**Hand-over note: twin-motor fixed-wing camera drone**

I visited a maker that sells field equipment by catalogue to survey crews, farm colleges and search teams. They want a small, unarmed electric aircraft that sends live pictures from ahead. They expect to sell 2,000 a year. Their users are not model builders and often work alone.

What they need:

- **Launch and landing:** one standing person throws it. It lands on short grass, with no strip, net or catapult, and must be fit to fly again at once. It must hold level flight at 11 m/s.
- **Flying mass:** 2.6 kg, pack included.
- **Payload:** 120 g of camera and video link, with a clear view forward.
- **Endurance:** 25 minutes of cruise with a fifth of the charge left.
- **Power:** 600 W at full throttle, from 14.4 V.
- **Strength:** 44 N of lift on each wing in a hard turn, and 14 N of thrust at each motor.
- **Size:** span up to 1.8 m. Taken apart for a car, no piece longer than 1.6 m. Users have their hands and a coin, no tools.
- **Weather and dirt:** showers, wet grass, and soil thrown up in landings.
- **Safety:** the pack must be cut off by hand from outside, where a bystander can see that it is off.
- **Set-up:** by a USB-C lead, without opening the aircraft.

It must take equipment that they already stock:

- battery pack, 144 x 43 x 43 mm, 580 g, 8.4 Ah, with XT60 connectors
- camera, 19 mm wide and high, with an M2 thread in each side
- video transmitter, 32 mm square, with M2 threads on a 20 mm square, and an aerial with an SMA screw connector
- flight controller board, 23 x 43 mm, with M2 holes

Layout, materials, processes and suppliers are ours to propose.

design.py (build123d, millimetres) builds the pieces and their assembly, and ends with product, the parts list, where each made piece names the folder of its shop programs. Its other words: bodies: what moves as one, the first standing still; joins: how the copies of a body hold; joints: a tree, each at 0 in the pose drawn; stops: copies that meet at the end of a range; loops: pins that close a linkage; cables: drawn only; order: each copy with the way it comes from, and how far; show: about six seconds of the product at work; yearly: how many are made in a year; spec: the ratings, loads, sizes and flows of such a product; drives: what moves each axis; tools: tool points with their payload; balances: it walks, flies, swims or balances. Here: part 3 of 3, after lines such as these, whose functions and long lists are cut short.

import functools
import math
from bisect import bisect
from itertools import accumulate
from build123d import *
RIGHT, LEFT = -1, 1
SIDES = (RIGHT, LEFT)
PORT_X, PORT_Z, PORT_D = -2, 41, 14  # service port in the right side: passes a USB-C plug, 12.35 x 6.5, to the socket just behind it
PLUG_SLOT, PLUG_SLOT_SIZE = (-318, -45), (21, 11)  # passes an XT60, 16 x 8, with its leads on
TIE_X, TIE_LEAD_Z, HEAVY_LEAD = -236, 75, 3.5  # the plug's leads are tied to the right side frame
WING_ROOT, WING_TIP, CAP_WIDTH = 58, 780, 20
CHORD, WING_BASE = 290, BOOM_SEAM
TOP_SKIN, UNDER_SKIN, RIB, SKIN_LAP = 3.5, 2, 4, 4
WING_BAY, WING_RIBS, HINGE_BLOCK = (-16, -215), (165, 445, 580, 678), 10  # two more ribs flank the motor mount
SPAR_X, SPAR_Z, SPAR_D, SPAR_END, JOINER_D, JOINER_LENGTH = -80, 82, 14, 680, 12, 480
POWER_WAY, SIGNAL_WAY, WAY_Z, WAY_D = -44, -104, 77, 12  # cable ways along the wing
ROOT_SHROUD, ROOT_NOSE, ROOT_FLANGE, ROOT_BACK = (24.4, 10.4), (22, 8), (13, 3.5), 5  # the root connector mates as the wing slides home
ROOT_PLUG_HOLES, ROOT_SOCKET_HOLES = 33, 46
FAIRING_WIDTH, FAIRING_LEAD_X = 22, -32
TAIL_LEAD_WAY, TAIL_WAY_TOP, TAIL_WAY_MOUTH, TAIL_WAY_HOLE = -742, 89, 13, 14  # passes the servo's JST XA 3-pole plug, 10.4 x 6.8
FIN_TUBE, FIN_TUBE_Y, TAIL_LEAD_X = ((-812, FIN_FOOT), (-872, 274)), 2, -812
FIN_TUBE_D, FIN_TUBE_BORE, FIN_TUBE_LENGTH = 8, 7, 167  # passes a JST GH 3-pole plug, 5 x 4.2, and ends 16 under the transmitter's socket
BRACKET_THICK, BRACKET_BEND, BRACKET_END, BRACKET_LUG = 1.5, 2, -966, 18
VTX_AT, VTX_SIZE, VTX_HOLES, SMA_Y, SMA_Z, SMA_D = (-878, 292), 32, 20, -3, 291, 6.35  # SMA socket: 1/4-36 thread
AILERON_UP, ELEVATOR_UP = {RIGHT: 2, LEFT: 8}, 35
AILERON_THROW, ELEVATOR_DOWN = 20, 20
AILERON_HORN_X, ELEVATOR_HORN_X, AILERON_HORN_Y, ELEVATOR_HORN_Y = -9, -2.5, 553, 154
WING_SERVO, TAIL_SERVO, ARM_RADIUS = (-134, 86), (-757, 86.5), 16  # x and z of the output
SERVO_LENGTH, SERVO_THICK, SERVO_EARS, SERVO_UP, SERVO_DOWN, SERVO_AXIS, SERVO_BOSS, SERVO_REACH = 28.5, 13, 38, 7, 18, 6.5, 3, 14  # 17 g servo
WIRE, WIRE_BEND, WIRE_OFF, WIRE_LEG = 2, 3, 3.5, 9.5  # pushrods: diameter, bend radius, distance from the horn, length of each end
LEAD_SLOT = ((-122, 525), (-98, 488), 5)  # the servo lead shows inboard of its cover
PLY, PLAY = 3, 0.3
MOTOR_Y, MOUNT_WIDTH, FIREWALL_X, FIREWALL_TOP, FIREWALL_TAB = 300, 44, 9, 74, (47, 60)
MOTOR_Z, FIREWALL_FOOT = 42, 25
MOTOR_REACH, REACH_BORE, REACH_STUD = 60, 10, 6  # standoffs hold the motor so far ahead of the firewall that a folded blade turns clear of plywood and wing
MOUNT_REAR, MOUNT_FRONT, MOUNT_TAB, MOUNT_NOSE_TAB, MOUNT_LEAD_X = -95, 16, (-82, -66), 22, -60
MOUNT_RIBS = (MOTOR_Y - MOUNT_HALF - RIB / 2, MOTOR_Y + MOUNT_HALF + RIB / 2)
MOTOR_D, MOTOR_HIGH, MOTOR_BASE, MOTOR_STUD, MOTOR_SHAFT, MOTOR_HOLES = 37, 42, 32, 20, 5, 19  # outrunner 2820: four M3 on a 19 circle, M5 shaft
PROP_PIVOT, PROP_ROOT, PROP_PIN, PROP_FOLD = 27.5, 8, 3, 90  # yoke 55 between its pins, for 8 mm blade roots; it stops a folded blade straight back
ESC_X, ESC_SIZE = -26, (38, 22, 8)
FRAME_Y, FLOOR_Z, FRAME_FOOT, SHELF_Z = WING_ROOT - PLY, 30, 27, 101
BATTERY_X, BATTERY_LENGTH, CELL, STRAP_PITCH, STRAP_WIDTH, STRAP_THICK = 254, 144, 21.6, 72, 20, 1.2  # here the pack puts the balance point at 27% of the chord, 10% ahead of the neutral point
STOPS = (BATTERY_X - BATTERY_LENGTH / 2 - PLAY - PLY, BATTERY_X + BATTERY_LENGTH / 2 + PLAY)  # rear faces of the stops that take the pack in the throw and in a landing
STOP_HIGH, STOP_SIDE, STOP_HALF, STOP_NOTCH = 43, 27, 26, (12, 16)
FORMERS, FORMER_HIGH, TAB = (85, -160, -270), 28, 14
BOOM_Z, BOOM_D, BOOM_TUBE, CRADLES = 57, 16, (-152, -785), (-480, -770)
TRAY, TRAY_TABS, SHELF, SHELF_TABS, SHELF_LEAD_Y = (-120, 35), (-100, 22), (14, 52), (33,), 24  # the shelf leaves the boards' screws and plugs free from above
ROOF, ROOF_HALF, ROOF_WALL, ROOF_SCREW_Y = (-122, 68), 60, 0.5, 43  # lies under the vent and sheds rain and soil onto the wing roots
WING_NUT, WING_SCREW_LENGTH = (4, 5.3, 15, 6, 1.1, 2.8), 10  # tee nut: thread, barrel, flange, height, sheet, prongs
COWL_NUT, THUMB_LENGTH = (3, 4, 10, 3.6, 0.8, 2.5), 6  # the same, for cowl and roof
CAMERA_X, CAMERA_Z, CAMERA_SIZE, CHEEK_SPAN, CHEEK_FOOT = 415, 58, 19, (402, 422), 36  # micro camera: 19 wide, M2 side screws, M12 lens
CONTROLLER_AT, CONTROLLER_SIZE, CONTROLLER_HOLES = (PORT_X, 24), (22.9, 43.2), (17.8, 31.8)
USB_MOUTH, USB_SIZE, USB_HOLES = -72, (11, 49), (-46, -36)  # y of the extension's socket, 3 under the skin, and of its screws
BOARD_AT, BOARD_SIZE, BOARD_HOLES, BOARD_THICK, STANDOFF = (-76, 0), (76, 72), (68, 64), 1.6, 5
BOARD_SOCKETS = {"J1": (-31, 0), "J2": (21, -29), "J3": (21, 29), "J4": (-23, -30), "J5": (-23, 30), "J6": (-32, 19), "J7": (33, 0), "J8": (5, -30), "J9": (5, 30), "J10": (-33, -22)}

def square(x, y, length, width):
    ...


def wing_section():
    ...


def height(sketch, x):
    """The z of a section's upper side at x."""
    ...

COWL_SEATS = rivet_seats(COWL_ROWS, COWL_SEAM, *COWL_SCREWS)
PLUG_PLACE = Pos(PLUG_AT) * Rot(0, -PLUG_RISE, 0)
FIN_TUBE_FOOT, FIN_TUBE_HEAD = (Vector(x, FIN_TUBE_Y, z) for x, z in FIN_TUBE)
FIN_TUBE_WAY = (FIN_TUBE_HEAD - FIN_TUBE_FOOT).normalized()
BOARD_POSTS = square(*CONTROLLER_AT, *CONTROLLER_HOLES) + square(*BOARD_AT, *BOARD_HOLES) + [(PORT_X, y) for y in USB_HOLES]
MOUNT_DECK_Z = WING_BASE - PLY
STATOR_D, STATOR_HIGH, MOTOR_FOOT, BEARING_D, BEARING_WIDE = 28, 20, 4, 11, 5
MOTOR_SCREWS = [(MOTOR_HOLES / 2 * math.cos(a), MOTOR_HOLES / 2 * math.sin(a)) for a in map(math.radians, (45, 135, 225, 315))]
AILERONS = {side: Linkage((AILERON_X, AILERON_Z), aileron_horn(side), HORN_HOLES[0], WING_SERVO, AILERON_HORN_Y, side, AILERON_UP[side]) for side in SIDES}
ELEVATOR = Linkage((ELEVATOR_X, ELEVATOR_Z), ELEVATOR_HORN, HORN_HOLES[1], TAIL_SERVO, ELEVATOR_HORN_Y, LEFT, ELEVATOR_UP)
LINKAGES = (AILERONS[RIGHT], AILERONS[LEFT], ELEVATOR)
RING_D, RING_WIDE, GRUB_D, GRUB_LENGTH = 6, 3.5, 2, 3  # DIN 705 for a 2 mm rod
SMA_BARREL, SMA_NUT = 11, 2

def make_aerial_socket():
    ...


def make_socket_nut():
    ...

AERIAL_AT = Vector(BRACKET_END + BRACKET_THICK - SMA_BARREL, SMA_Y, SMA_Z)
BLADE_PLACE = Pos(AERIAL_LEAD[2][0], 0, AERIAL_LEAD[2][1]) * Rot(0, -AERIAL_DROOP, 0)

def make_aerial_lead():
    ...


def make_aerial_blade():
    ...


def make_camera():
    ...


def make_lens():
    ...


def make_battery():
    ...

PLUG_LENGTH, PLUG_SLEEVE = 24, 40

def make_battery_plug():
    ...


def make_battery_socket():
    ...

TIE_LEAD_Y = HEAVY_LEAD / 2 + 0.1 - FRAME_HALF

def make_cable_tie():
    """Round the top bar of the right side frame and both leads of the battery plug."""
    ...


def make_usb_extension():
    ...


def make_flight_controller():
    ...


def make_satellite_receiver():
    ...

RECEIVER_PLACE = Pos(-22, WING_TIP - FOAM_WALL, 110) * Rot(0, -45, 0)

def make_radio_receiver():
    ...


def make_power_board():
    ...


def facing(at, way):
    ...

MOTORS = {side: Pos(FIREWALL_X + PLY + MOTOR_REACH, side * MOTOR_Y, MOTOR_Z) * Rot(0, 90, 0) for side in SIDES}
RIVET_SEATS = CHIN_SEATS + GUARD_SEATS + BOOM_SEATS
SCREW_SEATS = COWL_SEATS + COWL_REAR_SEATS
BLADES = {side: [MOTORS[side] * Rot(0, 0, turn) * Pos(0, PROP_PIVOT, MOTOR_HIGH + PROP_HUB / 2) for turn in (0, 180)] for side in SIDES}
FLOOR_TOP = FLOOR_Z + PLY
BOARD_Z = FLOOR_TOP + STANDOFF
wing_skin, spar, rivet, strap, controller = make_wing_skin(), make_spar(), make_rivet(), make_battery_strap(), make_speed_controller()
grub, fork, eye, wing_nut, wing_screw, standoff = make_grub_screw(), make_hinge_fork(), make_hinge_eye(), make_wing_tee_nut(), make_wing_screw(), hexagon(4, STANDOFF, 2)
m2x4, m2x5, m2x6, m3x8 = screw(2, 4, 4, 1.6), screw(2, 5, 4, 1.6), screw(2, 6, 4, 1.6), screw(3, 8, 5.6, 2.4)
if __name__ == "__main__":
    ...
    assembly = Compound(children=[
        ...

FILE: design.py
        facing((BRACKET_END + BRACKET_THICK, SMA_Y, SMA_Z), (-1, 0, 0)) * make_aerial_socket(),  # Aerial socket-1
        facing((BRACKET_END, SMA_Y, SMA_Z), (-1, 0, 0)) * make_socket_nut(),  # Socket nut-1
        Pos(AERIAL_AT) * make_aerial_lead(),  # Aerial lead-1
        Pos(AERIAL_AT) * BLADE_PLACE * make_aerial_blade(),  # Aerial blade-1
        Pos(CAMERA_X, 0, CAMERA_Z) * make_camera(),  # Camera-1
        Pos(CAMERA_X, 0, CAMERA_Z) * make_lens(),  # Lens-1
        *[facing((CAMERA_X, side * (CAMERA_SIZE / 2 + PLY), CAMERA_Z), (0, side, 0)) * m2x6 for side in SIDES],  # Camera screw
        Pos(BATTERY_X, 0, FLOOR_TOP + CELL) * make_battery(),  # Battery-1
        *[Pos(BATTERY_X + way * STRAP_PITCH / 2, 0, FLOOR_TOP + CELL) * strap for way in SIDES],  # Battery strap
        PLUG_PLACE * make_battery_plug(),  # Battery plug-1
        PLUG_PLACE * make_battery_socket(),  # Battery socket-1
        Pos(X=TIE_X) * make_cable_tie(),  # Cable tie-1
        Pos(PORT_X, 0, BOARD_Z) * make_usb_extension(),  # USB extension-1
        Pos(*CONTROLLER_AT, BOARD_Z) * make_flight_controller(),  # Flight controller-1
        Pos(*BOARD_AT, BOARD_Z) * make_power_board(),  # Power board-1
        *[Pos(x, y, FLOOR_TOP) * standoff for x, y in BOARD_POSTS],  # Standoff
        *[facing((x, y, FLOOR_Z), (0, 0, -1)) * m2x5 for x, y in BOARD_POSTS],  # Standoff screw
        *[Pos(x, y, BOARD_Z + BOARD_THICK) * m2x4 for x, y in BOARD_POSTS],  # Board screw
        Pos(sum(SHELF) / 2, 0, SHELF_Z + PLY) * make_satellite_receiver(),  # Satellite receiver-1
        RECEIVER_PLACE * make_radio_receiver(),  # Radio receiver-1
    ])


# ---------------------------------------------------------------- product

def copies(name, *numbers):
    return [f"{name}-{n}" for n in numbers]


def made(name, material, finish):
    return {name: {"folder": name.lower().replace(" ", "_"), "material": material, "finish": finish}}


def bought(name, what, material, finish, grams, *threads):
    return {name: {"bought": what, "material": material, "finish": finish, "grams": grams, **({"threads": list(threads)} if threads else {})}}


def thread(male, d, pitch, start, end):
    return {"male": male, "d": d, "pitch": pitch, "from": list(start), "to": list(end)}


def put(names, way=(0, 0, 1), travel=40):
    return {"put": [names] if isinstance(names, str) else names, "from": list(way), "travel": travel}


def along(place, way):
    return tuple((place * Pos(way)).position - place.position)


GREY, PALE = "#8d979f plastic", "#e9edf0 plastic"
FOAM = "foam"  # fine EPO beads, 1.5 across, moulded in colour at 0.15 g/cm3, for which the mass and the balance point hold; airframe EPO is lighter
MOTOR = "brushless outrunner motor 2820, 900 KV, 14.8 V 28 A, shaft 5"
SERVO = "hobby servo mini 17 g, digital, metal gears, 5 V 1 A, 0.3 N m"
HINGE, AERIAL, CAMERA = "pin hinge for model aircraft, 2.5 mm, nylon", "flat dipole aerial on a semi-rigid lead, SMA plug", "micro video camera 19 x 19, 5 V 0.6 W, M12 lens, brass M2 inserts"
PROPELLER = "folding propeller 9.5 x 6 on a 55 mm aluminium yoke, bore 5, friction pivots with stops at 0 and 90 degrees, right-hand or left-hand blades"
ROOT_CONNECTOR = "keyed wing connector, 2 poles 40 A and 6 poles 3 A, flanged, brass M2 inserts"
pieces = {}
for entry in (
    *[made(name, FOAM, GREY) for name in ("Belly", "Boom deck", "Fin", "Right tip cap", "Left tip cap", "Aerial fairing")],
    *[made(name, FOAM, PALE) for name in ("Right wing", "Left wing", "Wing skin", "Spar cradle", "Right aileron", "Left aileron", "Tailplane", "Tail skin", "Elevator")],
    *[made(name, "ASA", GREY) for name in ("Cowl", "Chin", "Belly guard", "Rain roof", "Right servo cover", "Left servo cover", "Tail servo cover")],
    *[made(name, "plywood", "plywood") for name in ("Side frame", "Former", "Battery floor", "Battery stop", "Tray", "Shelf", "Camera cheek", "Nut plate", "Root rib", "Mount side", "Firewall", "Mount deck")],
    made("Horn", "PA6-GF30", "#d5dbe0 plastic"), made("Aileron rod", "stainless steel 304", "stainless steel"), made("Elevator rod", "stainless steel 304", "stainless steel"),
    made("Transmitter bracket", "aluminium 5052-H32", "#8d979f paint"), made("Power board", "FR4", "green plastic"),
    *[bought(name, f"roll-wrapped carbon fibre tube {size}, cut to length", "carbon fibre", "black plastic", grams) for name, size, grams in (
        ("Spar", "14 x 12", 39), ("Joiner", "12 x 10, ground to 11.9", 24), ("Wing dowel", "6 x 4", 4), ("Boom tube", "16 x 14", 46), ("Tail spar", "6 x 4", 11), ("Fin tube", "8 x 7", 3), ("Elevator tube", "5 x 4", 5.5))],
    bought("Rivet", "push-in rivet 4 x 16, barbed nylon, head 12", "PA6", GREY, 0.35),
    *[bought(name, "thumb screw M3 x 6, nylon, low domed head 12 with a coin slot", "PA6", GREY, 0.3, thread(True, 3, 0.5, (0, 0, 0), (0, 0, -THUMB_LENGTH))) for name in ("Cowl screw", "Roof screw")],
    *[bought(name, f"tee nut M{d} x {high}, four prongs, steel", "mild steel", "zinc steel", grams, thread(False, d, pitch, (0, 0, thick - high), (0, 0, thick)))
      for name, (d, _, _, high, thick, _), pitch, grams in (("Cowl tee nut", COWL_NUT, 0.5, 0.7), ("Roof tee nut", COWL_NUT, 0.5, 0.7), ("Wing tee nut", WING_NUT, 0.7, 1.8))],
    bought("Wing screw", "wing screw M4 x 10, DIN 316, zinc steel", "steel", "zinc steel", 3.5, thread(True, 4, 0.7, (0, 0, 0), (0, 0, -WING_SCREW_LENGTH))),
    *[bought(name, f"{ROOT_CONNECTOR}, {half}", "PA6", "black plastic", 7, *[thread(False, 2, 0.4, (way * pitch / 2, 0, 0), (way * pitch / 2, 0, -ROOT_FLANGE[1])) for way in SIDES])
      for name, half, pitch in (("Root plug", "male", ROOT_PLUG_HOLES), ("Root socket", "female", ROOT_SOCKET_HOLES))],
    bought("Cable tie", "nylon cable tie, 3.6 wide, drawn tight round a flat bar and two leads", "PA6", "black plastic", 0.7),
    bought("USB extension", "USB-C extension board 11 x 49 for a flight controller, 5 V", "FR4", "black plastic", 2.5),
    bought("Hinge fork", HINGE, "PA6", "white plastic", 0.12), bought("Hinge eye", HINGE, "PA6", "white plastic", 0.1),
    bought("Servo case", SERVO, "PA6-GF30", "black plastic", 15.8), bought("Servo output", SERVO, "brass", "brass", 0.8), bought("Servo arm", SERVO, "acetal (POM)", "white plastic", 0.4),
    bought("Rod collar", "shaft collar 2 x 6 x 3.5, tapped M2, DIN 705", "steel", "zinc steel", 0.6, thread(False, GRUB_D, 0.4, (0, RING_D / 2, RING_WIDE / 2), (0, WIRE / 2, RING_WIDE / 2))),
    bought("Motor base", MOTOR, "aluminium 7075", "black anodised", 14, *[thread(False, 3, 0.5, (x, y, 0), (x, y, MOTOR_FOOT)) for x, y in MOTOR_SCREWS]),
    bought("Motor windings", MOTOR, "copper on silicon steel", "copper", 54), bought("Motor bearing", MOTOR, "bearing steel", "steel", 1.8),
    bought("Motor bell", MOTOR, "aluminium and steel", "black anodised", 50, thread(True, MOTOR_SHAFT, 0.8, (0, 0, MOTOR_HIGH), (0, 0, MOTOR_HIGH + MOTOR_STUD))),
    bought("Motor standoff", "hexagon standoff M3 x 60, male-female, 5.5 across flats, aluminium", "aluminium", "black anodised", 4.2,
           thread(False, 3, 0.5, (0, 0, 0), (0, 0, REACH_BORE)), thread(True, 3, 0.5, (0, 0, MOTOR_REACH), (0, 0, MOTOR_REACH + REACH_STUD))),  # goes into the motor with thread-locker
    bought("Propeller yoke", PROPELLER, "aluminium 7075", "black anodised", 13), *[bought(name, PROPELLER, "PA6-GF30", "dark grey plastic", 4.9) for name in ("Right blade", "Left blade")],
    {"Pivot spring washer": {"bought": PROPELLER, "material": "stainless spring steel 301", "finish": "stainless steel", "grams": 0.1, "flexible": True}},
    bought("Speed controller", "brushless speed controller 40 A, 2 to 6 cells, with motor brake and soft start, sleeved", "FR4", "#35407a plastic", 22),
    bought("Video transmitter", "video transmitter 7 to 26 V 6 W with heat sink and fan", "aluminium", "black anodised", 24, *[thread(False, 2, 0.4, (x, y, 0), (x, y, 5)) for x, y in square(0, 0, VTX_HOLES, VTX_HOLES)]),
    bought("Aerial socket", "SMA bulkhead socket with pigtail", "brass", "brass", 2.5, thread(True, SMA_D, 0.7, (0, 0, 0), (0, 0, SMA_BARREL))),
    bought("Socket nut", "SMA nut 1/4-36", "brass", "brass", 0.4, thread(False, SMA_D, 0.7, (0, 0, 0), (0, 0, SMA_NUT))),
    bought("Aerial lead", AERIAL, "copper in PVC", "black plastic", 9, thread(False, SMA_D, 0.7, (5, 0, 0), (0, 0, 0))), bought("Aerial blade", AERIAL, "FR4", "#8fb0cf plastic", 4),
    bought("Camera", CAMERA, "ABS", "black plastic", 8, *[thread(False, 2, 0.4, (0, side * CAMERA_SIZE / 2, 0), (0, side * (CAMERA_SIZE / 2 - 4), 0)) for side in SIDES]), bought("Lens", CAMERA, "glass", "clear", 0.4),
    bought("Battery", "lithium-ion battery pack 4S2P 21700, 14.4 V 8.4 Ah 70 A, with protection and thermistor", "lithium cells", "#2f5fb5 plastic", 580),
    bought("Battery strap", "hook-and-loop strap 20 x 250", "fabric", "black fabric", 3),
    bought("Battery plug", "XT60 plug, male, 60 A", "PA6", "yellow plastic", 4), bought("Battery socket", "XT60 socket, female, 60 A, sleeved", "PA6", "dark grey plastic", 6),
    bought("Flight controller", "flight controller board 23 x 43, 5 V 1.5 W, gyro, barometer, 12 outputs", "FR4", "black plastic", 9),
    bought("Satellite receiver", "satellite receiver module, 5 V 0.25 W", "FR4", "#c8a070 plastic", 14),
    bought("Radio receiver", "radio control receiver module with wire aerial, 5 V 0.5 W", "FR4", "dark grey plastic", 2),
    bought("Standoff", "hexagon standoff M2 x 5, female-female, 4 across flats, brass", "brass", "brass", 0.49, thread(False, 2, 0.4, (0, 0, 0), (0, 0, 2.5)), thread(False, 2, 0.4, (0, 0, STANDOFF), (0, 0, 2.5))),
    *[{name: {"bought": what}} for name, what in (("Wing lock washer", "DIN137 M4"), ("Root plug screw", "ISO7045 M2x6"), ("Root socket screw", "ISO7045 M2x6"),
                                                  ("Motor screw", "ISO7045 M3x8"), ("Motor washer", "ISO7089 M3"), ("Motor lock washer", "DIN137 M3"), ("Propeller washer", "ISO7089 M5"), ("Propeller nut", "ISO7040 M5"),
                                                  ("Transmitter screw", "ISO7045 M2x6"), ("Camera screw", "ISO7045 M2x6"), ("Standoff screw", "ISO7045 M2x5"), ("Board screw", "ISO7045 M2x4"), ("Grub screw", "ISO4026 M2x3"))],  # the M2 screws go in with thread-locker
):
    pieces.update(entry)

FRAMES = copies("Side frame", 1, 2)
RIVET_GRIPS = [("Chin-1", "Belly-1")] * 2 + [("Belly guard-1", "Belly-1")] * 4 + [("Belly-1", "Boom deck-1")] * 6
glued = [*[(plate, frame) for frame in FRAMES for plate in ("Belly-1", "Battery floor-1", "Tray-1", "Shelf-1", "Joiner-1", "Wing dowel-1", *copies("Battery stop", 1, 2), *copies("Former", 1, 2, 3))],
         *[("Boom tube-1", seat) for seat in ("Former-2", "Former-3", "Belly-1")], *[(cheek, "Belly-1") for cheek in copies("Camera cheek", 1, 2)],
         ("Battery stop-1", "Battery floor-1"), ("Battery stop-2", "Battery floor-1"), ("Battery stop-2", "Belly-1"), ("Elevator tube-1", "Elevator-1"), ("Belly guard-1", "Belly-1"), ("Chin-1", "Belly-1"),
         *[(f"Nut plate-{k}", "Belly-1" if seat in COWL_SEATS else "Boom deck-1") for k, seat in enumerate(SCREW_SEATS, 1)],
         ("Boom deck-1", "Belly-1"), ("Tailplane-1", "Boom deck-1"), ("Tailplane-1", "Belly-1"), ("Tail skin-1", "Tailplane-1"), ("Tail spar-1", "Tailplane-1"),
         ("Fin-1", "Boom deck-1"), ("Fin tube-1", "Fin-1"), ("Transmitter bracket-1", "Fin-1"), ("Satellite receiver-1", "Shelf-1"),
         ("Aerial fairing-1", "Left wing-1"), ("Radio receiver-1", "Aerial fairing-1")]
pressed = [("Battery socket-1", "Battery plug-1")]  # held by the friction of its sprung contacts and pulled apart by hand
pressed += [(f"Rivet-{k}", part) for k, parts in enumerate(RIVET_GRIPS, 1) for part in parts if part in ("Belly-1", "Boom deck-1")]  # the barbs sink into the foam
glued += [*[(f"Cowl tee nut-{k}", f"Nut plate-{k}") for k in range(1, len(SCREW_SEATS) + 1)], *[(f"Roof tee nut-{k}", "Shelf-1") for k in (1, 2)],
          *[(f"Wing tee nut-{k}", f"Root rib-{k}") for k in (1, 2)]]  # the prongs take the torque and the flange the pull; epoxy keeps the nut in while its screw is out
snapped = [(f"Rivet-{k}", shell) for k, (shell, _) in enumerate(RIVET_GRIPS, 1) if shell != "Belly-1"]
tied = [(strap, "Battery-1") for strap in copies("Battery strap", 1, 2)]
glued += [(strap, "Battery floor-1") for strap, _ in tied]  # each strap passes through two slots and is stuck under the floor
tied += [("Cable tie-1", "Side frame-1")]
bodies, joints, stops, loops, drives, servo_steps, linkage_steps, wing_steps, propeller_steps = {"airframe": ["Belly-1"]}, [], [], [], [], {}, {}, {}, []

CONTROLS = (("right aileron", "Right wing-1", "Right aileron-1", "Aileron rod-1", "Right servo cover-1", (1, 2, 3), (-AILERON_THROW, AILERON_THROW)),
            ("left aileron", "Left wing-1", "Left aileron-1", "Aileron rod-2", "Left servo cover-1", (4, 5, 6), (-AILERON_THROW, AILERON_THROW)),
            ("elevator", "Tailplane-1", "Elevator-1", "Elevator rod-1", "Tail servo cover-1", (7, 8, 9, 10), (-ELEVATOR_DOWN, ELEVATOR_UP)))
for k, (link, (name, panel_copy, surface, wire, cover, hinges, throw)) in enumerate(zip(LINKAGES, CONTROLS), 1):
    case, output, arm, lever, collars = f"Servo case-{k}", f"Servo output-{k}", f"Servo arm-{k}", f"Horn-{k}", copies("Rod collar", 2 * k - 1, 2 * k)
    grubs = copies("Grub screw", 2 * k - 1, 2 * k)
    stiffeners = ["Elevator tube-1"] if link is ELEVATOR else []
    bodies.update({name: [surface, *stiffeners, lever, *copies("Hinge eye", *hinges)], f"{name} arm": [output, arm], f"{name} rod": [wire, *collars, *grubs]})
    glued += [(case, panel_copy), (cover, panel_copy)]  # by hot-melt and double-sided tape, which peel off to change the servo
    glued += [(lever, surface), *[(f"Hinge fork-{n}", panel_copy) for n in hinges], *[(f"Hinge eye-{n}", surface) for n in hinges]]
    joints += [{"name": f"{name} servo", "type": "hinge", "on": "airframe", "moves": f"{name} arm", "at": tuple(link.servo), "axis": [0, 1, 0], "range": [round(link.arm(up) - link.angle, 1) for up in throw]},
               {"name": f"{name} rod", "type": "hinge", "on": f"{name} arm", "moves": f"{name} rod", "at": tuple(link.pin), "axis": [0, 1, 0]},
               {"name": name, "type": "hinge", "on": "airframe", "moves": name, "at": (link.hinge.X, link.y, link.hinge.Z), "axis": [0, 1, 0]}]
    loops.append({"between": [f"{name} rod", name], "at": tuple(link.eye(link.up)), "axis": [0, 1, 0]})
    drives.append({"joint": f"{name} servo", "by": [case, output], "rated": 0.1, "peak": 0.3, "speed": 460})
    servo_steps[name] = put([case, output, arm], travel=25)
    linkage_steps[name] = [{"group": name, "steps": [put(surface), *[put(each, along(link.surface, (0, 0, -1)), 10) for each in stiffeners], put(lever, along(link.surface * link.horn, (0, 0, 1)), 10),
                                                     *[put([f"Hinge fork-{n}", f"Hinge eye-{n}"], along(link.surface, (1, 0, 0)), 25) for n in hinges]]},
                           put(f"@{name}", (-1, 0, 0), 25), put(wire, (0, link.side, 0), 12), put(collars, (0, -link.side, 0), 6),
                           put(grubs, along(link.collars[0], (0, 1, 0)), 6), put(cover, travel=25)]

for k, (side, word) in enumerate(zip(SIDES, ("right", "left")), 1):
    wing, out, plates, hub, blades = f"{word.title()} wing-1", (0, side, 0), copies("Mount side", 2 * k - 1, 2 * k), f"Propeller yoke-{k}", copies(f"{word.title()} blade", 1, 2)
    under, rib, wall, deck, beam, cradles = f"Wing skin-{k}", f"Root rib-{k}", f"Firewall-{k}", f"Mount deck-{k}", f"Spar-{k}", copies("Spar cradle", *range(3 * k - 2, 3 * k + 1))
    discs = copies("Pivot spring washer", 2 * k - 1, 2 * k)
    bodies[f"{word} rotor"] = [f"Motor bell-{k}", hub, *discs, f"Propeller washer-{k}", f"Propeller nut-{k}"]  # the lock nut clamps the yoke on the bell's knurled seat, drawn plain
    glued += [*[(part, wing) for part in (under, rib, beam, f"{word.title()} tip cap-1")], (beam, rib), (deck, wall), (f"Speed controller-{k}", deck),
              *[(plate, part) for plate in plates for part in (wall, deck, beam, wing)], *[(strip, part) for strip in cradles for part in (beam, under)]]
    joints.append({"name": f"{word} propeller", "type": "hinge", "on": "airframe", "moves": f"{word} rotor", "at": tuple(MOTORS[side].position), "axis": [1, 0, 0]})
    drives.append({"joint": f"{word} propeller", "by": [f"Motor windings-{k}", f"Motor bell-{k}"], "rated": 0.2, "peak": 0.29, "speed": 66000})
    for n, (blade, disc, place) in enumerate(zip(blades, discs, BLADES[side]), 1):  # friction holds a stopped blade out; the ground or a hand folds it
        name = f"{word} blade {n}"
        bodies[name] = [blade]
        joints.append({"name": name, "type": "hinge", "on": f"{word} rotor", "moves": name, "at": tuple(place.position), "axis": [round(v) for v in along(place, (-1, 0, 0))], "range": [0, PROP_FOLD], "holds_by": [disc, blade]})
        stops += [{"joint": name, "at": 0, "between": [blade, hub]}, {"joint": name, "at": PROP_FOLD, "between": [blade, hub]}]
    propeller_steps.append(put([hub, *blades, *discs], (1, 0, 0), 25))
    wing_steps[side] = [{"group": f"{word} wing", "steps": [
        put(wing),
        {"group": f"{word} mount", "steps": [put([f"Motor base-{k}", f"Motor windings-{k}", f"Motor bell-{k}", *copies("Motor bearing", 2 * k - 1, 2 * k)]),
                                             put(copies("Motor standoff", *range(4 * k - 3, 4 * k + 1)), (-1, 0, 0), 10), put(wall, (-1, 0, 0), 10),
                                             *[put(copies(name, *range(4 * k - 3, 4 * k + 1)), (-1, 0, 0), 12) for name in ("Motor washer", "Motor lock washer", "Motor screw")],
                                             put(deck, (-1, 0, 0), 10), put(plates[0], (0, -1, 0), 10), put(plates[1], (0, 1, 0), 10), put(f"Speed controller-{k}", (0, 0, -1), 30)]},
        {"put": [f"@{word} mount"], "path": [[4, 0, 0], [0, 0, -40]]}, put(beam, (0, -side, 0), SPAR_END), *[put(strip, (0, 0, -1), 20) for strip in cradles],
        servo_steps[f"{word} aileron"],  # its lead is laid in the open wing and soldered to the root plug
        {"group": f"{word} root", "steps": [put(rib), put(f"Wing tee nut-{k}", out, 10), put(f"Root plug-{k}", out, 10), put(copies("Root plug screw", 2 * k - 1, 2 * k), (0, -side, 0), 10)]},
        put(f"@{word} root", (0, -side, 0), 15), put(under, (0, 0, -1), 50), put(f"{word.title()} tip cap-1", out, 10),
        *([put("Aerial fairing-1", travel=30), put("Radio receiver-1", (0, -1, 0), 25)] if side == LEFT else []), *linkage_steps[f"{word} aileron"]]},
        put(f"@{word} wing", out, 200), put(f"Wing lock washer-{k}", (0, -side, 0), 15), put(f"Wing screw-{k}", (0, -side, 0), 15)]


def rivet_steps(first, last):
    return [put(f"Rivet-{k}", tuple(RIVET_SEATS[k - 1].z_dir), 20) for k in range(first, last + 1)]


def nut_plate_steps(first, last):
    return [step for k in range(first, last + 1) for out in [SCREW_SEATS[k - 1].z_dir] for step in (
        {"group": f"nut plate {k}", "steps": [put(f"Nut plate-{k}"), put(f"Cowl tee nut-{k}", tuple(-out), 10)]}, put(f"@nut plate {k}", tuple(out), 10))]


POSTS = range(1, len(BOARD_POSTS) + 1)
order = [
    put("Belly-1"), put("Belly guard-1", (0, 0, -1), 90), put("Chin-1", (0, 0, -1), 50), *rivet_steps(1, 6), *nut_plate_steps(1, 4),
    {"group": "camera", "steps": [put(["Camera-1", "Lens-1"]), *[put(f"{name}-{k}", (0, side, 0), 10) for k, side in enumerate(SIDES, 1) for name in ("Camera cheek", "Camera screw")]]}, put("@camera", travel=35),
    {"group": "chassis", "steps": [
        put("Side frame-1"), put([*copies("Former", 1, 2, 3), "Battery floor-1", "Tray-1"], (0, 1, 0), 10), put(copies("Battery stop", 1, 2), (0, 1, 0), 10), put("Side frame-2", (0, 1, 0), 10), put("Boom tube-1", (-1, 0, 0), 130),
        put(copies("Standoff", *POSTS), travel=80), put(copies("Standoff screw", *POSTS), (0, 0, -1), 10), put("Power board-1", travel=100), put("Flight controller-1", travel=80), put(copies("Board screw", *POSTS[:-2]), travel=80),
        *[step for k, side in enumerate(SIDES, 1) for step in (put(f"Root socket-{k}", (0, -side, 0), 10), put(copies("Root socket screw", 2 * k - 1, 2 * k), (0, side, 0), 10))],
        {"put": ["Cable tie-1"], "in_place": "tied"},
        {"group": "shelf", "steps": [put("Shelf-1"), put(copies("Roof tee nut", 1, 2), (0, 0, -1), 10), put("Satellite receiver-1", travel=10)]}, put("@shelf", travel=10),
        put("Battery-1", travel=50), {"put": copies("Battery strap", 1, 2), "in_place": "threaded"}]},
    put("@chassis", travel=70), {"put": ["USB extension-1"], "path": [[0, 22, 0], [0, 0, 80]]}, put(copies("Board screw", *POSTS[-2:]), travel=80),
    put("Joiner-1", (0, -1, 0), 320), put("Wing dowel-1", (0, -1, 0), 150),
    {"group": "tail", "steps": [
        put("Boom deck-1"), *nut_plate_steps(5, 6),
        {"group": "tailplane", "steps": [put("Tailplane-1"), put("Tail spar-1", (0, 0, -1), 12), put("Tail skin-1", (0, 0, -1), 10)]}, put("@tailplane", (0, 1, 0), 370), servo_steps["elevator"], *linkage_steps["elevator"],
        {"group": "fin", "steps": [put("Fin-1"), put("Fin tube-1", (0, 1, 0), 10), put("Transmitter bracket-1", (0, 1, 0), 20), put("Video transmitter-1", (0, -1, 0), 20), put(copies("Transmitter screw", 1, 2, 3, 4), (0, 1, 0), 10),
                                   put("Aerial socket-1", (1, 0, 0), 15), put("Socket nut-1", (-1, 0, 0), 15), put(["Aerial lead-1", "Aerial blade-1"], (-1, 0, 0), 10)]}, put("@fin", travel=30)]},
    put("@tail", travel=50), *rivet_steps(7, 12), put("Battery plug-1", travel=20), *wing_steps[RIGHT], *wing_steps[LEFT],
    {"put": ["Rain roof-1"], "turn": {"at": [ROOF[0], 0, SHELF_Z + PLY], "axis": [0, 1, 0], "angle": -8}, "path": [[10, 0, 1.5], [0, 0, 30]]}, put(copies("Roof screw", 1, 2), travel=10),
    put("Cowl-1", travel=160), *[put(f"Cowl screw-{k}", tuple(seat.z_dir), 10) for k, seat in enumerate(SCREW_SEATS, 1)],
    *propeller_steps, put(copies("Propeller washer", 1, 2), (1, 0, 0), 15), put(copies("Propeller nut", 1, 2), (1, 0, 0), 15),
    put("Battery socket-1", along(PLUG_PLACE, (1, 0, 0)), 12)]


def headings(spots):
    legs = [(b - a).normalized() for a, b in zip(spots, spots[1:])]
    return [legs[0], *((a + b).normalized() for a, b in zip(legs, legs[1:])), legs[-1]]


def cable(d, colour, *points, ways=None):
    """A lead in the airframe through these points; it leaves and meets its terminals in a straight line."""
    spots = [Vector(p) for p in points]
    return {"d": d, "finish": f"{colour} rubber", "through": [["airframe", [round(v, 2) for v in p], [round(v, 3) for v in w]] for p, w in zip(spots, ways or headings(spots))]}


def heavy_lead(colour, *corners, d=HEAVY_LEAD):
    """A stiff lead, in wide bends inside these corners."""
    legs = [(Vector(a), Vector(b)) for a, b in zip(corners, corners[1:])]
    return cable(d, colour, corners[0], *((a + b) / 2 for a, b in legs[1:-1]), corners[-1], ways=[(b - a).normalized() for a, b in legs])


def loom(d, colours, *points):
    """Several cores that lie together along one way."""
    spots, cores = [Vector(p) for p in points], []
    for k, colour in enumerate(colours):
        out, core = Vector(1, 1, 1), []
        for spot, way in zip(spots, headings(spots)):
            out = (out - way * out.dot(way)).normalized()
            core.append(spot + out.rotate(Axis((0, 0, 0), way), 360 * k / len(colours)) * d / 2 / math.sin(math.pi / len(colours)))
        cores.append(cable(d, colour, *core))
    return cores


def socket(ref, rise=0, x=0, y=0):
    at = BOARD_SOCKETS[ref]
    return BOARD_AT[0] + at[0] + x, BOARD_AT[1] + at[1] + y, BOARD_Z + BOARD_THICK + rise


def on_plug(x, z):
    return (PLUG_PLACE * Pos(x, 0, z)).position


def on_controller(x, y, rise=3):
    return CONTROLLER_AT[0] + x, CONTROLLER_AT[1] + y, BOARD_Z + BOARD_THICK + rise


def on_root(side, half, x, z=0, back=0):
    """A contact on the back of the root socket (half -1) or the root plug (half 1), or a point behind it."""
    return POWER_WAY + x, side * (FRAME_Y + half * (PLY + ROOT_FLANGE[1] + ROOT_BACK + back)), WAY_Z + z


# Supply rails
#   Battery, 14.4 V, 15 A in cruise, 47 A at full throttle, 56 A peak: pack > in-line XT60 behind the hump, the hard stop > power board J1 > shunt, in 4 mm2.
#     J2, J3 (30 A blade fuse, XT60, 28 A peak each, 2.5 mm2) > root connector, 40 A poles > right and left 40 A speed controller > three phases > motor; J8, J9 carry their throttle signals.
#     J10 (1 A fuse) > video transmitter and its fan, 0.4 A.
#   5 V, 5 A, from the converter on the power board:
#     J4, J5, J6 > right aileron, left aileron and elevator servo, 1 A each when stalled; their potentiometers and drivers are inside them.
#     J7 > flight controller, 0.6 A, which returns the five pulse signals and reads current and voltage; it feeds camera, satellite receiver and radio receiver.
#   Every lead of a wing ends in its root plug. The six small poles are 5 V, ground, aileron, throttle and, on the left, the radio receiver's two serial lines.
#   The pilot's arming switch, or loss of the signal, sets both throttles to zero. There are no holding brakes or motor encoders.
#   Once armed, the flight controller holds both throttles at zero until 0.3 s after the push of the throw ends.
#   At zero throttle the speed controllers short the phases and the motors stop with their blades spread, so they can start again in the air.
#   In the landing the ground folds the lower blades; they are spread by hand before the next throw.
#   Each lead ends in the keyed plug that suits its socket on the boards (XT60, latching JST XA and GH); these plugs are not drawn
SERVO_CORES, VIDEO_CORES, SERIAL_CORES = ("red", "brown", "orange"), ("red", "black", "yellow"), ("red", "black", "white", "green")
cables = []
for colour, pole in (("red", -1), ("black", 1)):
    y, end = 2 * pole, PLUG_LENGTH + PLUG_SLEEVE
    hole_x, hole_y = PLUG_SLOT
    cables += [heavy_lead(colour, (BATTERY_X - BATTERY_LENGTH / 2, y, 66), (STOPS[0] - 26, y, 66), (96, y + 43, 115), (-90, y + 43, 115), (-150, y, 126), (-192, y, 122), (-213, y - 9, 168),
                          on_plug(end + 13, 0) + Vector(0, y, 0), on_plug(end, 0) + Vector(0, y, 0)),
               heavy_lead(colour, on_plug(0, 4 * pole), on_plug(-11, 4 * pole), (hole_x - y, hole_y - 2, 121 + y), (hole_x - y, hole_y - 2, TIE_LEAD_Z - y), (-284, TIE_LEAD_Y, TIE_LEAD_Z - y), (TIE_X - 8, TIE_LEAD_Y, TIE_LEAD_Z - y),
                          (TIE_X + 18, TIE_LEAD_Y, TIE_LEAD_Z - y), (-190, y - 22, 89 - y), (-150, 3.6 * pole, 90), socket("J1", 50, 0, 3.6 * pole), socket("J1", 0, 0, 3.6 * pole))]
for side, power, throttle, servo in ((RIGHT, "J2", "J8", "J4"), (LEFT, "J3", "J9", "J5")):
    motor, low, rear, front = side * MOTOR_Y, MOUNT_DECK_Z - ESC_SIZE[2] / 2, ESC_X - ESC_SIZE[0] / 2, ESC_X + ESC_SIZE[0] / 2
    for d, colour, ref, x, x0, pin, lift in ((3, "red", power, -2, -3.6, -8, -1), (3, "black", power, 2, 3.6, 8, -1), (1.2, "white", throttle, -0.6, -1.25, -0.8, 3), (1.2, "black", throttle, 0.6, 1.25, 0.8, 3)):
        way = lambda y: (POWER_WAY + x, side * y, WAY_Z + lift)
        start, end, drop = Vector(socket(ref, 0, x0)), Vector(on_root(side, -1, pin, lift)), MOUNT_LEAD_X - 1 + lift
        cables += [cable(d, colour, start, ((start.X + 2 * end.X) / 3, start.Y, end.Z - 13), end, ways=[(0, 0, 1), Vector(end.X - start.X, 0, 26).normalized(), (0, side, 0)]),
                   heavy_lead(colour, on_root(side, 1, pin, lift), on_root(side, 1, pin, lift, 12), way(WING_RIBS[0] - 30), way(MOUNT_RIBS[0] - 12), way(MOUNT_RIBS[0] + 10),
                              (drop, motor + x * side, WAY_Z + lift + 2), (drop, motor + x * side, low), (rear, motor + x * side, low), d=d)]
    cables += [cable(2.5, "black", (front, motor + y, low), (front + 6, motor + y, low - 0.5), (FIREWALL_X, motor + y, MOTOR_Z + 13.5), (FIREWALL_X + MOTOR_REACH, motor + y, MOTOR_Z + 13.5),
                      (FIREWALL_X + PLY + MOTOR_REACH + 5.5, motor + y * 0.9, MOTOR_Z + 13)) for y in (-3, 0, 3)]
    (x0, y0), (x1, y1), _ = LEAD_SLOT
    way, under_spar = lambda y: (SIGNAL_WAY, side * y, WAY_Z), WING_BASE + UNDER_SKIN + 4.5
    cables += loom(1.2, SERVO_CORES, socket(servo), socket(servo, 20), (-70, side * 22, 68), on_root(side, -1, -3.5, 2, 18), on_root(side, -1, -3.5, 2, 7), on_root(side, -1, -3.5, 2))
    cables += loom(1.2, SERVO_CORES, on_root(side, 1, -3.5, -2), on_root(side, 1, -3.5, -2, 6), (POWER_WAY - 14, side * 83, under_spar), (SPAR_X, side * 86, under_spar), (SIGNAL_WAY + 8, side * 92, under_spar), way(120),
                   way(WING_RIBS[0]), way(MOUNT_RIBS[1]), way(WING_RIBS[1] + 6), (x1, side * (y1 - 10), 86),
                   (x1 - 1, side * (y1 + 2), 97), (x1 - 8, side * (y1 + 12), 96), (x0 + 5, side * (y0 - 7), 88), (x0, side * y0, WING_SERVO[1]), (WING_SERVO[0] + SERVO_AXIS, side * y0, WING_SERVO[1]))
tail_y = ELEVATOR_HORN_Y - SERVO_REACH - SERVO_DOWN + 4
fin_way = lambda s: FIN_TUBE_FOOT + FIN_TUBE_WAY * s
cables += [
    *loom(1.2, SERVO_CORES, socket("J6"), socket("J6", 12), (-135, 24, BOOM_Z), (FORMERS[1], 24, BOOM_Z), (FORMERS[2], 24, BOOM_Z), (-480, 24, BOOM_Z), (-725, 24, 62), (TAIL_LEAD_WAY - 10, 24, 72), (TAIL_LEAD_WAY - 9, 26, 81),
          (TAIL_LEAD_WAY, 42, 85), (TAIL_LEAD_WAY, 60, 85), (TAIL_LEAD_WAY, tail_y - 8, 85), (TAIL_LEAD_WAY - 3, tail_y - 1, 86), (TAIL_SERVO[0] + SERVO_AXIS, tail_y, 86)),
    *loom(1.2, VIDEO_CORES, socket("J10"), socket("J10", 12), (-135, -24, BOOM_Z), (FORMERS[1], -24, BOOM_Z), (FORMERS[2], -24, BOOM_Z), (-480, -24, BOOM_Z), (-760, -24, 62), (-796, -8, 66), (TAIL_LEAD_X + 1, 1, 76),
          (TAIL_LEAD_X + 1, FIN_TUBE_Y, 92), fin_way(2), fin_way(90), fin_way(FIN_TUBE_LENGTH + 4), fin_way((FIN_TUBE_HEAD - FIN_TUBE_FOOT).length + 2)),
    *loom(0.8, ("red", "black", *["white"] * 7, "yellow"), socket("J7"), socket("J7", 12), (-24, 2, 60), on_controller(0, -19, 14), on_controller(0, -19)),
    *loom(1, VIDEO_CORES, (CAMERA_X - 7.5, 0, CAMERA_Z), (404, 0, CAMERA_Z + 1.5), (400.5, 4, 66), (395, 14, 69), (378, 32, 66), (350, 38, 50), *[(x, 38, FLOOR_TOP + STOP_SIDE / 2) for x in (STOPS[1] + 8, BATTERY_X, STOPS[0] - 8)],
          (FORMERS[0] + 20, 30, BOOM_Z), (FORMERS[0] - 10, 30, BOOM_Z), on_controller(30, -6, 8), on_controller(18, -6, 1.5), on_controller(11, -6, 1.5)),
    *loom(0.8, SERIAL_CORES, (sum(SHELF) / 2, 14, SHELF_Z + PLY + 2), (sum(SHELF) / 2, SHELF_LEAD_Y - 5, SHELF_Z + PLY + 2.5), (sum(SHELF) / 2, SHELF_LEAD_Y, SHELF_Z), (24, 28, 78), on_controller(14, 6, 16), on_controller(9, 6, 8), on_controller(9, 6)),
    *loom(0.8, SERIAL_CORES, on_controller(-9, -6), on_controller(-9, -6, 16), (PORT_X - 6, 0, 62), (PORT_X, USB_MOUTH + USB_SIZE[1] - 2.5, BOARD_Z + 14), (PORT_X, USB_MOUTH + USB_SIZE[1] - 2.5, BOARD_Z + BOARD_THICK + 3)),
    *loom(0.8, SERIAL_CORES, on_controller(-9, 6), on_controller(-9, 6, 14), (-26, 22, 76), on_root(LEFT, -1, 3.5, 2, 16), on_root(LEFT, -1, 3.5, 2, 7), on_root(LEFT, -1, 3.5, 2)),
    *loom(0.8, SERIAL_CORES, on_root(LEFT, 1, 3.5, -3), on_root(LEFT, 1, 3.5, -3, 8), *[(POWER_WAY, y, WAY_Z - 5) for y in (WING_RIBS[0] - 30, *sorted(WING_RIBS + MOUNT_RIBS), WING_TIP - 40)],
          (FAIRING_LEAD_X - 4, WING_TIP - 18, 80), (FAIRING_LEAD_X, WING_TIP - 13, 92), (FAIRING_LEAD_X + 1, WING_TIP - 11, 99), (RECEIVER_PLACE * Pos(-9, -2, 0)).position),
    cable(1.2, "black", (VTX_AT[0] - VTX_SIZE / 2, 1, VTX_AT[1] + 2), (-904, 1, 293), (-925, 0, 288), (-946, SMA_Y, SMA_Z), (BRACKET_END + BRACKET_THICK + 7, SMA_Y, SMA_Z)),
]


def fly(turns, roll, elevator, seconds):
    """Both propellers run, against each other, while the pilot rolls (-1 to 1) and sets the elevator."""
    ailerons = {f"{word} aileron servo": round(AILERONS[side].arm(side * roll * (AILERON_THROW - 1)) - AILERONS[side].angle, 1) for side, word in zip(SIDES, ("right", "left"))}
    return {"move": {"right propeller": 360 * turns, "left propeller": -360 * turns, **ailerons, "elevator servo": round(ELEVATOR.arm(elevator) - ELEVATOR.angle, 1)}, "seconds": seconds}


product = {
    "name": "Twin-motor fixed-wing camera drone",
    "yearly": 2000,
    "pieces": pieces,
    "bodies": bodies,
    "joins": [[a, b, how] for how, pairs in (("glue", glued), ("press", pressed), ("snap", snapped), ("tie", tied)) for a, b in pairs],
    "joints": joints,
    "stops": stops,
    "loops": loops,
    "drives": drives,
    "tools": [{"on": "Camera-1", "at": [CAMERA_X + 24, 0, CAMERA_Z], "payload_kg": 0.12}],
    "balances": True,
    "cables": cables,
    "order": order,
    "show": [fly(2, 0, 0, 1), fly(5, 1, 10, 1.1), fly(8, -1, 10, 1.1), fly(11, 0, 1 - ELEVATOR_DOWN, 1.1), fly(13, 0, ELEVATOR_UP - 5, 1.1),
             {"move": {f"{word} blade {n}": PROP_FOLD - 2 for word in ("right", "left") for n in (1, 2)}, "seconds": 0.8}],
    "spec": {"grams": 2600,
             "size": [None, 2 * (WING_TIP + CAP_WIDTH), None], "volts": 14.4, "watts": 600,
             "loads": [*[{"on": f"{word} wing-1", "newtons": 44, "way": [0, 0, 1], "at": [SPAR_X, side * WING_TIP / 2, height(wing_section(), SPAR_X)]} for side, word in zip(SIDES, ("Right", "Left"))],  # lift in a 3 g turn
                       *[{"on": f"Firewall-{k}", "newtons": 14, "way": [1, 0, 0], "at": [FIREWALL_X + PLY, side * MOTOR_Y, MOTOR_Z]} for k, side in enumerate(SIDES, 1)]]},
}
